Subject: New 1 mL freezer vial

Hello,

We supply biobanks and hospital labs, and need a single-use, self-standing screw-cap vial that keeps a small sample frozen for years. We expect to sell 5 million a year and can pay about 0.12 euro each, assembled, before sterilising.

It must hold 1.0 mL with room for freezing, and show 0.5 to 1.0 mL in steps of 0.1, within 5%. Samples are precious: the last 20 microlitres should pool at least 2 mm deep, where a pipette tip with 35 mm of reach can get them. Liquid splashed at the mouth should not creep into the thread, and no ink or glue may touch the sample.

Vials live in the vapour over liquid nitrogen, down to -196 C. Some labs autoclave them at 121 C for 15 minutes with the cap loose, and all wipe them with 70% ethanol. We irradiate them in sealed bags. Closed vials must pass a leak test at 90 kPa. Trapped gas must escape before the cap comes free.

Staff wear gloves and work one-handed, with the vial in a work rack that we will make to suit your design. The cap should come off within two turns and need no more than 150 N mm. Some people will wrench it to 300 N mm, which must do no harm.

Storage boxes have a 14.2 mm pitch, take caps up to 13.5 mm and are 50 mm high inside. Ordinary racks have holes of 12.7 to 13.8 mm, 20 mm deep. The vial must also stand alone on a 10 degree slope. Keep it under 2 g empty, with space for a 10 x 20 mm label and, on top, for an 8 mm colour marker that we sell separately.

Production goes to a clean-room plastics moulder. Their tools have cold runners only, and they can trim gates only at a part's outline.

Regards,
Purchasing, laboratory consumables

The designer's answer:

**What the vial has to survive**

- Pressure: 90 kPa over a 10.1 mm mouth lifts the cap with 0.09 × π/4 × 10.1² = 7 N.
- Torque: I set closing at 120 N mm, below the 150 allowed. The abuse case is 300 N mm.
- Freezing: 1.0 mL of watery sample grows by about 0.09 mL.
- Width: the box limits the cap to 13.5 mm, and everything at the neck must fit inside that.

**Design decisions**

1. **Thread outside the neck.** An internal thread would allow a wider barrel, but a splash at the mouth would lie in its grooves. An external thread keeps the sample on smooth faces. The price is a tight stack of radii at the top of the cap's thread: 4.7 bore, 0.6 neck wall, 0.1 play, 0.5 thread, 0.6 cap wall and a 0.1 grip flute make 6.6 mm.

2. **A slim barrel.** The moulding core draws out through the mouth, so the bore cannot widen below the neck. It is 9.4 mm under the seat and about 9.0 above the cone. The barrel runs from 11.4 down to 11.2 mm, with a wall of about 1.07. A 12.4 barrel would stand better in ordinary racks, but its extra 0.5 mm of wall adds about 0.25 g and brings the vial close to the 2 g limit. I accept 1.4 to 2.5 mm of play in the rack holes.

3. **A cone hung inside a skirt.** On a flat floor, 20 microlitres would lie 0.3 mm deep; in a hemispherical one, 1.2 mm. A 54 degree cone with a 0.7 mm inner tip radius gathers it 3.4 mm deep on the axis. The skirt carries the vial, so the cone's tip hangs 1.5 mm above the bench. The floor is 31.1 mm below the rim, within the tip's reach.

4. **A foot that a rack can hold.** Six grooves, 1.1 mm wide and 0.4 deep, run up the 10.8 mm skirt. The wall runs inward round each as a rib, so it stays 0.75 thick. Two opposite notches, 3.1 wide and 4 high, are open at the foot. Rack teeth can enter from below, take the cap's torque and let the vial lift straight out. At 300 N mm, six grooves share about 58 N.

5. **Two thread starts.** From the end of the cap's lead-in to the top of the neck's thread is 4.7 mm. A single start of 1.5 mm pitch needs over three turns. One 3 mm pitch in the same proportion would be 1 mm deep, which these walls cannot give. Two starts at 1.5 mm pitch give a 3 mm lead and release in 1.6 to 1.7 turns. The helix angle is atan(3 / (π × 11.3)) = 4.8 degrees, so the thread holds itself while friction stays above 0.085.

6. **An O-ring in a tapered mouth, with a hard stop.** A bare plastic plug saves a piece, but it relaxes over years of storage. A ring on the flat rim does not fit: a 0.6 mm wall cannot carry a 1.2 mm cord and a stop. So the ring sits on a lip under the cap's roof, and a 20 degree seat in the mouth presses it up and in. The stretched cord is 1.18 mm and the closed space is 0.93, a squeeze of 21%. Then the rim lands on the roof, and more torque loads plastic instead of rubber.

7. **Gas leaves early.** The ring comes free of its seat after 0.74 mm of rise, a quarter turn, while the thread still holds the cap.

8. **Polypropylene for both pieces.** Polystyrene softens below 121 C. Polycarbonate takes the heat but costs more. Natural medical polypropylene, in a grade stabilised for irradiation, lets the level show, resists ethanol and suits the price. With one resin, neck and cap shrink alike in the cold.

9. **A tall cap with a hollow top.** The box has height to spare, so the cap is 12.7 mm high and gives gloved fingers something to hold. At 120 N mm each of two fingers pushes with about 9 N. Four groups of nine fine flutes help. A recess 10.5 mm across and 4.5 deep takes the colour marker and saves about 0.35 g. At 9 mm across it would leave a crown 2 mm thick beside the 0.9 mm roof, which may sink. Here the crown is 1.4 at most, close to the 1.2 of the wall just below the roof.

10. **Scale and label.** The ticks are moulded in, so no ink is needed. In this bore 0.1 mL is 1.5 mm of height. The barrel has 12.5 mm of near-straight height, and about 31 mm of its circumference lies clear of the scale.

**Making**

- **Tube:** injection moulded. The cavity forms the foot, two side jaws form the barrel and threaded neck, and a core forms bore, seat and rim. No parting line crosses the seat. The ticks lie within 22 degrees of a jaw's draw, so they release. The gate is at the cone's tip. With cold runners it leaves a stub, which is cut level with the foot and fits in the 1.5 mm gap. A flush trim would need a jig and another handling step on every tube.
- **Cap:** injection moulded on an unscrewing core. Stripping a 0.5 mm thread over its 5.4 mm crest radius means 9% stretch, too much for clean crests. Past the thread the bore is no wider than the crests, so the core can leave. A centre pin draws first, and the lip can then flex inward to free its bead. A 0.6 mm gate fits on the flat of the crown's top edge.
- **O-ring:** bought, silicone, 7.5 x 1.2 mm, a standard size. A seal moulded into the cap would need a second shot and a costlier tool.

**Assembly**

1. Feed caps mouth up and push a ring over each lip, past the bead, to the roof.
2. Check by camera for missing or twisted rings.
3. Hold the tube by its skirt and screw the cap to its stop at 120 N mm.
4. Leak-test samples, then bag and irradiate.

**Check against the brief**

- Volume and scale: met for volume. The long ticks hold 0.50 and 0.99 mL, 1% off where 5% is allowed, and over 0.5 mL of headspace remains above 1.0 mL. The ticks have no figures in the model yet; at least 0.5 and 1.0 must be moulded beside the long ones.
- Last drop and tip reach: met, 3.4 mm deep where 2 is asked, and 31.1 mm down for a reach of 35.
- Splashes: met for liquid inside the mouth, where there is no thread. A drop that runs over the rim can still reach the thread outside, so this part of the target is missed. Before release, the neck and cap must change so that such a drop stays off the thread. A groove in the neck would thin its 0.6 mm wall, and one in the cap above the thread would trap the unscrewing core. A new stack of radii, with room for a drip edge or groove between rim and thread, has to be worked out and tried with coloured water. The model doesn't have it yet.
- Ink and glue: met. The sample meets only polypropylene and silicone.
- Cap width: 13.5 mm, on the limit at nominal with nothing left for a plus tolerance, so not yet met. The tool must aim under by that tolerance.
- Height: met, 38.8 mm of the box's 50.
- Ordinary rack holes: met. The tube is 11.3 mm across at 20 mm up, and the cap starts at 26.1.
- Mass: met, about 1.6 g (1.75 cm³ of polypropylene plus the ring).
- 10 degree slope: met. Empty and capped, the centre of mass is near 22 mm and the foot reaches 5.17 mm at the notches, so it tips at about 13 degrees. This holds only if the gate stub is cut no lower than the foot.
- Label and marker: met. The 10 x 20 mm label has 12.5 x 31 mm, and the 8 mm marker a 10.5 mm recess.
- Two turns, and gas before release: met.
- Opening torque: to be tested; I expect about 100 N mm after closing at 120. The rim should land at about 70, but a very tacky ring could raise that to about 115 and leave little clamping.
- 300 N mm: to be tested. With wet friction of 0.17 the thread pulls with about 130 N. That is 17 MPa on the 0.24 mm rim, the most loaded section, against a yield near 30.
- 90 kPa: to be tested. Closing leaves about 13 N on the rim ((120 - 70) / 3.8, dry), against 7 N of lift. A tacky ring that lands at 115 would leave only 1.3 N, so a slicker ring must be chosen if trials show that.
- Cold: to be tested. Silicone is glass-hard at -196 C, so the cold seal relies on squeeze set when warm, and polypropylene is brittle there. Sealing for years isn't shown either: it needs aged samples, since set in the ring and creep in the plastic lower the squeeze.
- Ethanol: met, both materials resist it.
- Autoclave and irradiation: to be tested on moulded vials in the chosen grade.
- One-handed opening: to be tested with the new rack.
- Price: not costed, so 0.12 euro isn't shown. Both mouldings, the ring and assembly need quotes at 5 million a year. One resin, a standard ring and no trimming jig serve it.

design.py (build123d, millimetres) builds the pieces and their assembly, and ends with product, the parts list, where each made piece names the folder of its shop programs. Its other words: bodies: what moves as one, the first standing still; joins: how the copies of a body hold; joints: a tree, each at 0 in the pose drawn; holds_by: the pair that keeps a setting, or hand, or load; stops: copies that meet at the end of a range; order: each copy with the way it comes from, and how far; show: about six seconds of the product at work; comes_out: pulls right out; tube: a soft hose that may be pinched shut; yearly: how many are made in a year; spec: the ratings, loads, sizes and flows of such a product; fills: oil, gas, sand, potting or vacuum in a vessel, not drawn.

FILE: design.py
from math import cos, radians, sin, tan

from build123d import *


tube_h, draft = 33.4, 0.5
skirt_d, skirt_wall, waist_z = 10.8, 0.75, 9.5
knee_d, knee_z = 11.2, 12.5
barrel_d, barrel_z = 11.4, 25
bead_d, bead_h, shoulder_z = 11.6, 0.4, 25.8
bore_d, bore_blend = 9.4, 1  # at the top, under the seat
seat_h, seat_angle = 1, 20  # the O-ring's tapered seat, which is also the mouth's lead-in
cone_angle, cone_wall, cone_blend = 27, 0.8, 10
tip_r, tip_z = 1.5, 1.5
ribs, groove_r, groove_depth, groove_h = 6, 0.6, 0.4, 9
notch_w, notch_h, notch_draft = 3.1, 4, 1
notch_turn = 72  # from the middle of the scale
root_r, edge_r = 0.15, 0.3

# Graduation, 0.5 to 1.0 mL in steps of 0.1, engraved here
ticks, tick_z = 6, 15.3
tick_pitch = 1.5
tick_r, tick_depth = 0.17, 0.1
long_tick, short_tick = 44, 27  # degrees of arc

# Right-hand round closure thread, drawn plain at the cap's size; the play comes off the neck's crest and root
thread_pitch, thread_starts = 1.5, 2
thread_d, thread_depth, thread_play = 11.8, 0.5, 0.1
thread_z, thread_top, thread_spare = 26.8, 31.3, 0.3  # the cap's thread runs on past the neck's
thread_lead, minor_d = thread_pitch * thread_starts, thread_d - 2 * thread_depth
neck_d = minor_d - 2 * thread_play

# Standard O-ring 7.5 x 1.2, 60 Shore A; drawn at its free size
# The seat squeezes it 21% against lip and roof, and then the rim lands on the roof and stops the cap
ring_bore, ring_cord, ring_squeeze = 7.5, 1.2, 0.21
ring_sink = 0.55  # its middle under the roof

# Cap, from its mouth; the 13.5 of a cryovial's cap, for the 14.2 pitch of a 9 x 9 cryobox
cap_z = 26.1
cap_d, cap_h, cap_taper = 13.5, 12.7, 1.5
band_h, grip_h, grip_step = 1, 11.2, 0.2
recess_d, recess_draft = 10.5, 1  # leaves a crown of even wall, with a flat on top for the gate
roof_z, roof_t, roof_r = tube_h - cap_z, 0.9, 0.1
lead_in, lead_in_h = 0.2, 0.5
lip_d, lip_wall, lip_h = 7.8, 0.7, 2.2  # stretches the O-ring 4%
barb_d, barb_z, barb_h = 8.2, 0.6, 0.9  # the bead that keeps the O-ring, from the lip's end
panels, flutes, flute_pitch = 4, 9, 6.5
flute_r, flute_depth = 0.25, 0.1

tube_turn, cap_turn = -39, -17

foot_r = skirt_d / 2 - skirt_wall
cap_thread_h = thread_top + thread_spare - cap_z
rib_turn = notch_turn - 90 + 180 / ribs


def lean(height, angle):
    return height * tan(radians(angle))


def cone_z(r, inset=0):
    """Height at which the cone, or a skin inset within it, has the radius r."""
    return tip_z + tip_r + (r - (tip_r - inset) / cos(radians(cone_angle))) / tan(radians(cone_angle))


def cap_r(z):
    return cap_d / 2 - lean(z, cap_taper)


def round_corners(sketch, radius, *corners):
    fillet([sketch.vertices().sort_by_distance(corner)[0] for corner in corners], radius)


def make_tube():
    crotch_r = foot_r - lean(cone_z(foot_r), draft)
    bore_r = bore_d / 2 - lean(tube_h - seat_h - cone_z(bore_d / 2, cone_wall), draft)
    crest_h = (thread_d - neck_d) / 2
    groove_centre = skirt_d / 2 + groove_r - groove_depth
    with BuildPart() as groove:
        Cone(groove_r, groove_r - lean(groove_h, draft), groove_h, align=(Align.CENTER, Align.CENTER, Align.MIN))
        fillet(groove.faces().sort_by(Axis.Z)[-1].edges(), groove_depth)

    with BuildPart() as tube:
        # Cone, skirt, barrel, bead, threaded neck, plain pilot, rim, seat and bore
        with BuildSketch(Plane.XZ) as section:
            with BuildLine():
                tip = CenterArc((0, tip_z + tip_r), tip_r, -90, 90 - cone_angle)
                well = CenterArc((0, tip_z + tip_r), tip_r - cone_wall, -90, 90 - cone_angle)
                Polyline(
                    tip @ 1, crotch := (crotch_r, cone_z(crotch_r)), (foot_r, 0), (skirt_d / 2, 0),
                    (skirt_d / 2 + lean(waist_z, draft), waist_z), (knee_d / 2, knee_z), (barrel_d / 2, barrel_z),
                    (bead_d / 2, barrel_z + bead_h / 2), (bead_d / 2, barrel_z + bead_h),
                    shoulder := (neck_d / 2, shoulder_z), run_out := (neck_d / 2, thread_z - crest_h),
                    (thread_d / 2, thread_z), (thread_d / 2, thread_top), pilot := (neck_d / 2, thread_top + crest_h),
                    (neck_d / 2, tube_h), (bore_d / 2 + lean(seat_h, seat_angle), tube_h),
                    throat := (bore_d / 2, tube_h - seat_h), bore_end := (bore_r, cone_z(bore_r, cone_wall)), well @ 1,
                )
                Line(tip @ 0, well @ 0)
            make_face()
            round_corners(section, cone_blend, bore_end)
            round_corners(section, bore_blend, throat)
            round_corners(section, edge_r, shoulder, run_out, pilot)
            round_corners(section, root_r, crotch)
        revolve(axis=Axis.Z)

        # Star foot, which locks in a rack: the skirt's wall runs in round a groove at each rib
        with BuildSketch():
            with PolarLocations(groove_centre, ribs, rib_turn):
                Circle(groove_r + skirt_wall)
            Circle(foot_r + skirt_wall / 2, mode=Mode.INTERSECT)
        extrude(amount=cone_z(foot_r), taper=-draft)
        with PolarLocations(groove_centre, ribs, rib_turn):
            add(groove.part, mode=Mode.SUBTRACT)

        # Two opposite notches between the ribs
        for turn in (notch_turn, notch_turn + 180):
            with BuildSketch(Plane.XZ.rotated((0, 0, turn)).offset(foot_r - skirt_wall)) as notch:
                Trapezoid(notch_w, notch_h, 90 - notch_draft, align=(Align.CENTER, Align.MIN))
                fillet(notch.vertices().group_by(Axis.Y)[-1], edge_r)
            extrude(amount=3 * skirt_wall, mode=Mode.SUBTRACT)

        # Ticks, the first and the last long
        for i in range(ticks):
            z = tick_z + i * tick_pitch
            wall_r = (knee_d + (barrel_d - knee_d) * (z - knee_z) / (barrel_z - knee_z)) / 2
            arc = long_tick if i in (0, ticks - 1) else short_tick
            with BuildSketch(Plane.XZ.rotated((0, 0, long_tick / 2 - arc - 90))):
                with Locations((wall_r + tick_r - tick_depth, z)):
                    Circle(tick_r)
            revolve(axis=Axis.Z, revolution_arc=arc, mode=Mode.SUBTRACT)
    return tube.part


def make_cap():
    floor_z, lip_z, lip_r = roof_z + roof_t, roof_z - lip_h, lip_d / 2
    with BuildPart() as cap:
        # Sleeve, crown, recess for a colour insert, roof, and the beaded lip that carries the O-ring
        # Past the thread the bore is no wider than its crests, so that the core unscrews
        with BuildSketch(Plane.XZ) as section:
            Polygon(
                (thread_d / 2 + lead_in, 0), (cap_r(0), 0), (cap_r(grip_h), grip_h), (cap_r(grip_h) - grip_step, grip_h),
                top := (cap_r(cap_h) - grip_step, cap_h), (recess_d / 2, cap_h),
                floor := (recess_d / 2 - lean(cap_h - floor_z, recess_draft), floor_z), (0, floor_z), (0, roof_z),
                lip_root := (lip_r - lip_wall - lean(lip_h, recess_draft), roof_z), (lip_r - lip_wall, lip_z),
                (lip_r - lead_in, lip_z), barb := (barb_d / 2, lip_z + barb_z), (lip_r, lip_z + barb_h),
                gland := (lip_r, roof_z), stop := (minor_d / 2, roof_z), pilot := (minor_d / 2, cap_thread_h + thread_depth),
                (thread_d / 2, cap_thread_h), (thread_d / 2, lead_in_h),
                align=None,
            )
            round_corners(section, edge_r, top, floor, lip_root, gland, pilot)
            round_corners(section, root_r, barb)
            round_corners(section, roof_r, stop)
        revolve(axis=Axis.Z)

        # Groups of grip flutes between plain panels
        slant = Location((cap_r(band_h) + flute_r - flute_depth, 0, band_h), (0, -cap_taper, 0))
        with PolarLocations(0, panels):
            with PolarLocations(0, flutes, -flute_pitch * (flutes - 1) / 2, flute_pitch * flutes):
                with Locations(slant):
                    Cylinder(flute_r, cap_h, align=(Align.CENTER, Align.CENTER, Align.MIN), mode=Mode.SUBTRACT)
    return cap.part


def make_o_ring():
    with BuildPart() as ring:
        Torus((ring_bore + ring_cord) / 2, ring_cord / 2)
    return ring.part


if __name__ == "__main__":
    assembly = Compound(children=[
        Location((0, 0, 0), (0, 0, tube_turn)) * make_tube(),  # Tube-1
        Location((0, 0, cap_z), (0, 0, cap_turn)) * make_cap(),  # Cap-1
        Location((0, 0, tube_h - ring_sink)) * make_o_ring(),  # O-ring-1
    ])

thread = {"d": thread_d, "pitch": thread_pitch, "starts": thread_starts, "depth": thread_depth}
neck_thread = {"male": True, **thread, "from": [0, 0, thread_z], "to": [0, 0, thread_top]}
cap_thread = {"male": False, **thread, "from": [0, 0, 0], "to": [0, 0, cap_thread_h]}

# Degrees of the cap from closed: the rim leaves the roof, the ring is free, the cap is lifted clear of the neck
rim_free, cap_off = 3, 900
ring_free = round(360 * ring_cord * ring_squeeze / sin(radians(seat_angle)) / thread_lead)
on_cap = [cap_r(cap_h / 2), 0, cap_z + cap_h / 2]
on_barrel = [barrel_d / 2, 0, (knee_z + barrel_z) / 2]
turning = {"joint": "cap", "grip": "Cap-1", "at": on_cap, "hold": "Tube-1",
           "by": [["O-ring-1", "Tube-1"], ["Cap-1", "Tube-1"]], "source": "worked"}
racking = {"mate": "cryovial hole", "grip": "Cap-1", "at": on_cap, "by": ["weight"], "source": "worked"}
rack_depth, weight = 20, 0.025  # mm; N with the sample

product = {
    "name": "Cryogenic vial, 1.0 mL, screw cap",
    "yearly": 5_000_000,
    "pieces": {
        "Tube": {"folder": "tube", "material": "PP medical", "finish": "clear", "threads": [neck_thread]},
        "Cap": {"folder": "cap", "material": "PP medical", "finish": "clear", "threads": [cap_thread]},
        "O-ring": {"bought": f"ORING {ring_bore}x{ring_cord}", "material": "silicone", "finish": "#dedbdc plastic"},
    },
    "bodies": {"tube": ["Tube-1"], "cap": ["Cap-1", "O-ring-1"]},
    "joins": [["O-ring-1", "Cap-1", "press"]],  # stretched over the lip's bead, which keeps it
    "joints": [{"name": "cap", "type": "screw", "on": "tube", "moves": "cap", "at": [0, 0, tube_h], "axis": [0, 0, 1],
                "pitch": thread_lead, "range": [0, cap_off], "comes_out": True, "holds_by": ["O-ring-1", "Tube-1"]}],
    "stops": [{"joint": "cap", "at": 0, "between": ["Cap-1", "Tube-1"]}],  # the roof on the rim
    "order": [
        {"put": ["Tube-1"]},
        {"group": "closure", "steps": [{"put": ["Cap-1"]}, {"put": ["O-ring-1"], "from": [0, 0, -1], "travel": 10}]},
        {"put": ["@closure"], "from": [0, 0, 1], "travel": 10},  # screwed on to its stop with 120 N mm
    ],
    "show": [{"move": {"cap": cap_off}, "seconds": 3}, {"move": {"cap": 0}, "seconds": 3}],
    "fills": [{"in": "Tube-1", "of": "water", "litres": 0.0009}],  # the user's watery sample
    "spec": {
        "size": [cap_d, cap_d, cap_z + cap_h],
        "grams": 2.5,  # with 0.9 mL of sample; 1.6 empty
        "mates": [],
        "wetted": ["Tube-1", "Cap-1", "O-ring-1"],
        "meets": ["water", "ethanol", "autoclave"],  # autoclaved with the cap loose
        "range_c": [-196, 121],
        "celsius": [-196, 121],
        "drop_mm": 1000,
        "bar": 0.9,
        "loads": [{"in": "Tube-1", "bar": 0.9}, {"joint": "cap", "newton_metres": 0.3}],
        "acts": [
            {"act": "lift", "mate": "bench", "grip": "Tube-1", "at": on_barrel, "from": 0, "to": 30,
             "by": ["weight"], "curve": [[0, weight], [30, weight]], "source": "worked"},
            {"act": "tube into hole", **racking, "from": rack_depth, "to": 0,
             "curve": [[rack_depth, -weight], [0, -weight]]},
            {"act": "screw cap open", **turning, "from": 0, "to": cap_off,
             "curve": [[0, 0], [1, 100], [rim_free, 60], [ring_free / 2, 22], [ring_free, 3], [cap_off, 1]]},
            {"act": "screw cap close", **turning, "from": cap_off, "to": 0,
             "curve": [[cap_off, 1], [ring_free, 3], [ring_free / 2, 24], [rim_free, 70], [0, 120]]},
            {"act": "tube from hole", **racking, "from": 0, "to": rack_depth,
             "curve": [[0, weight], [rack_depth, weight]]},
        ],
    },
}
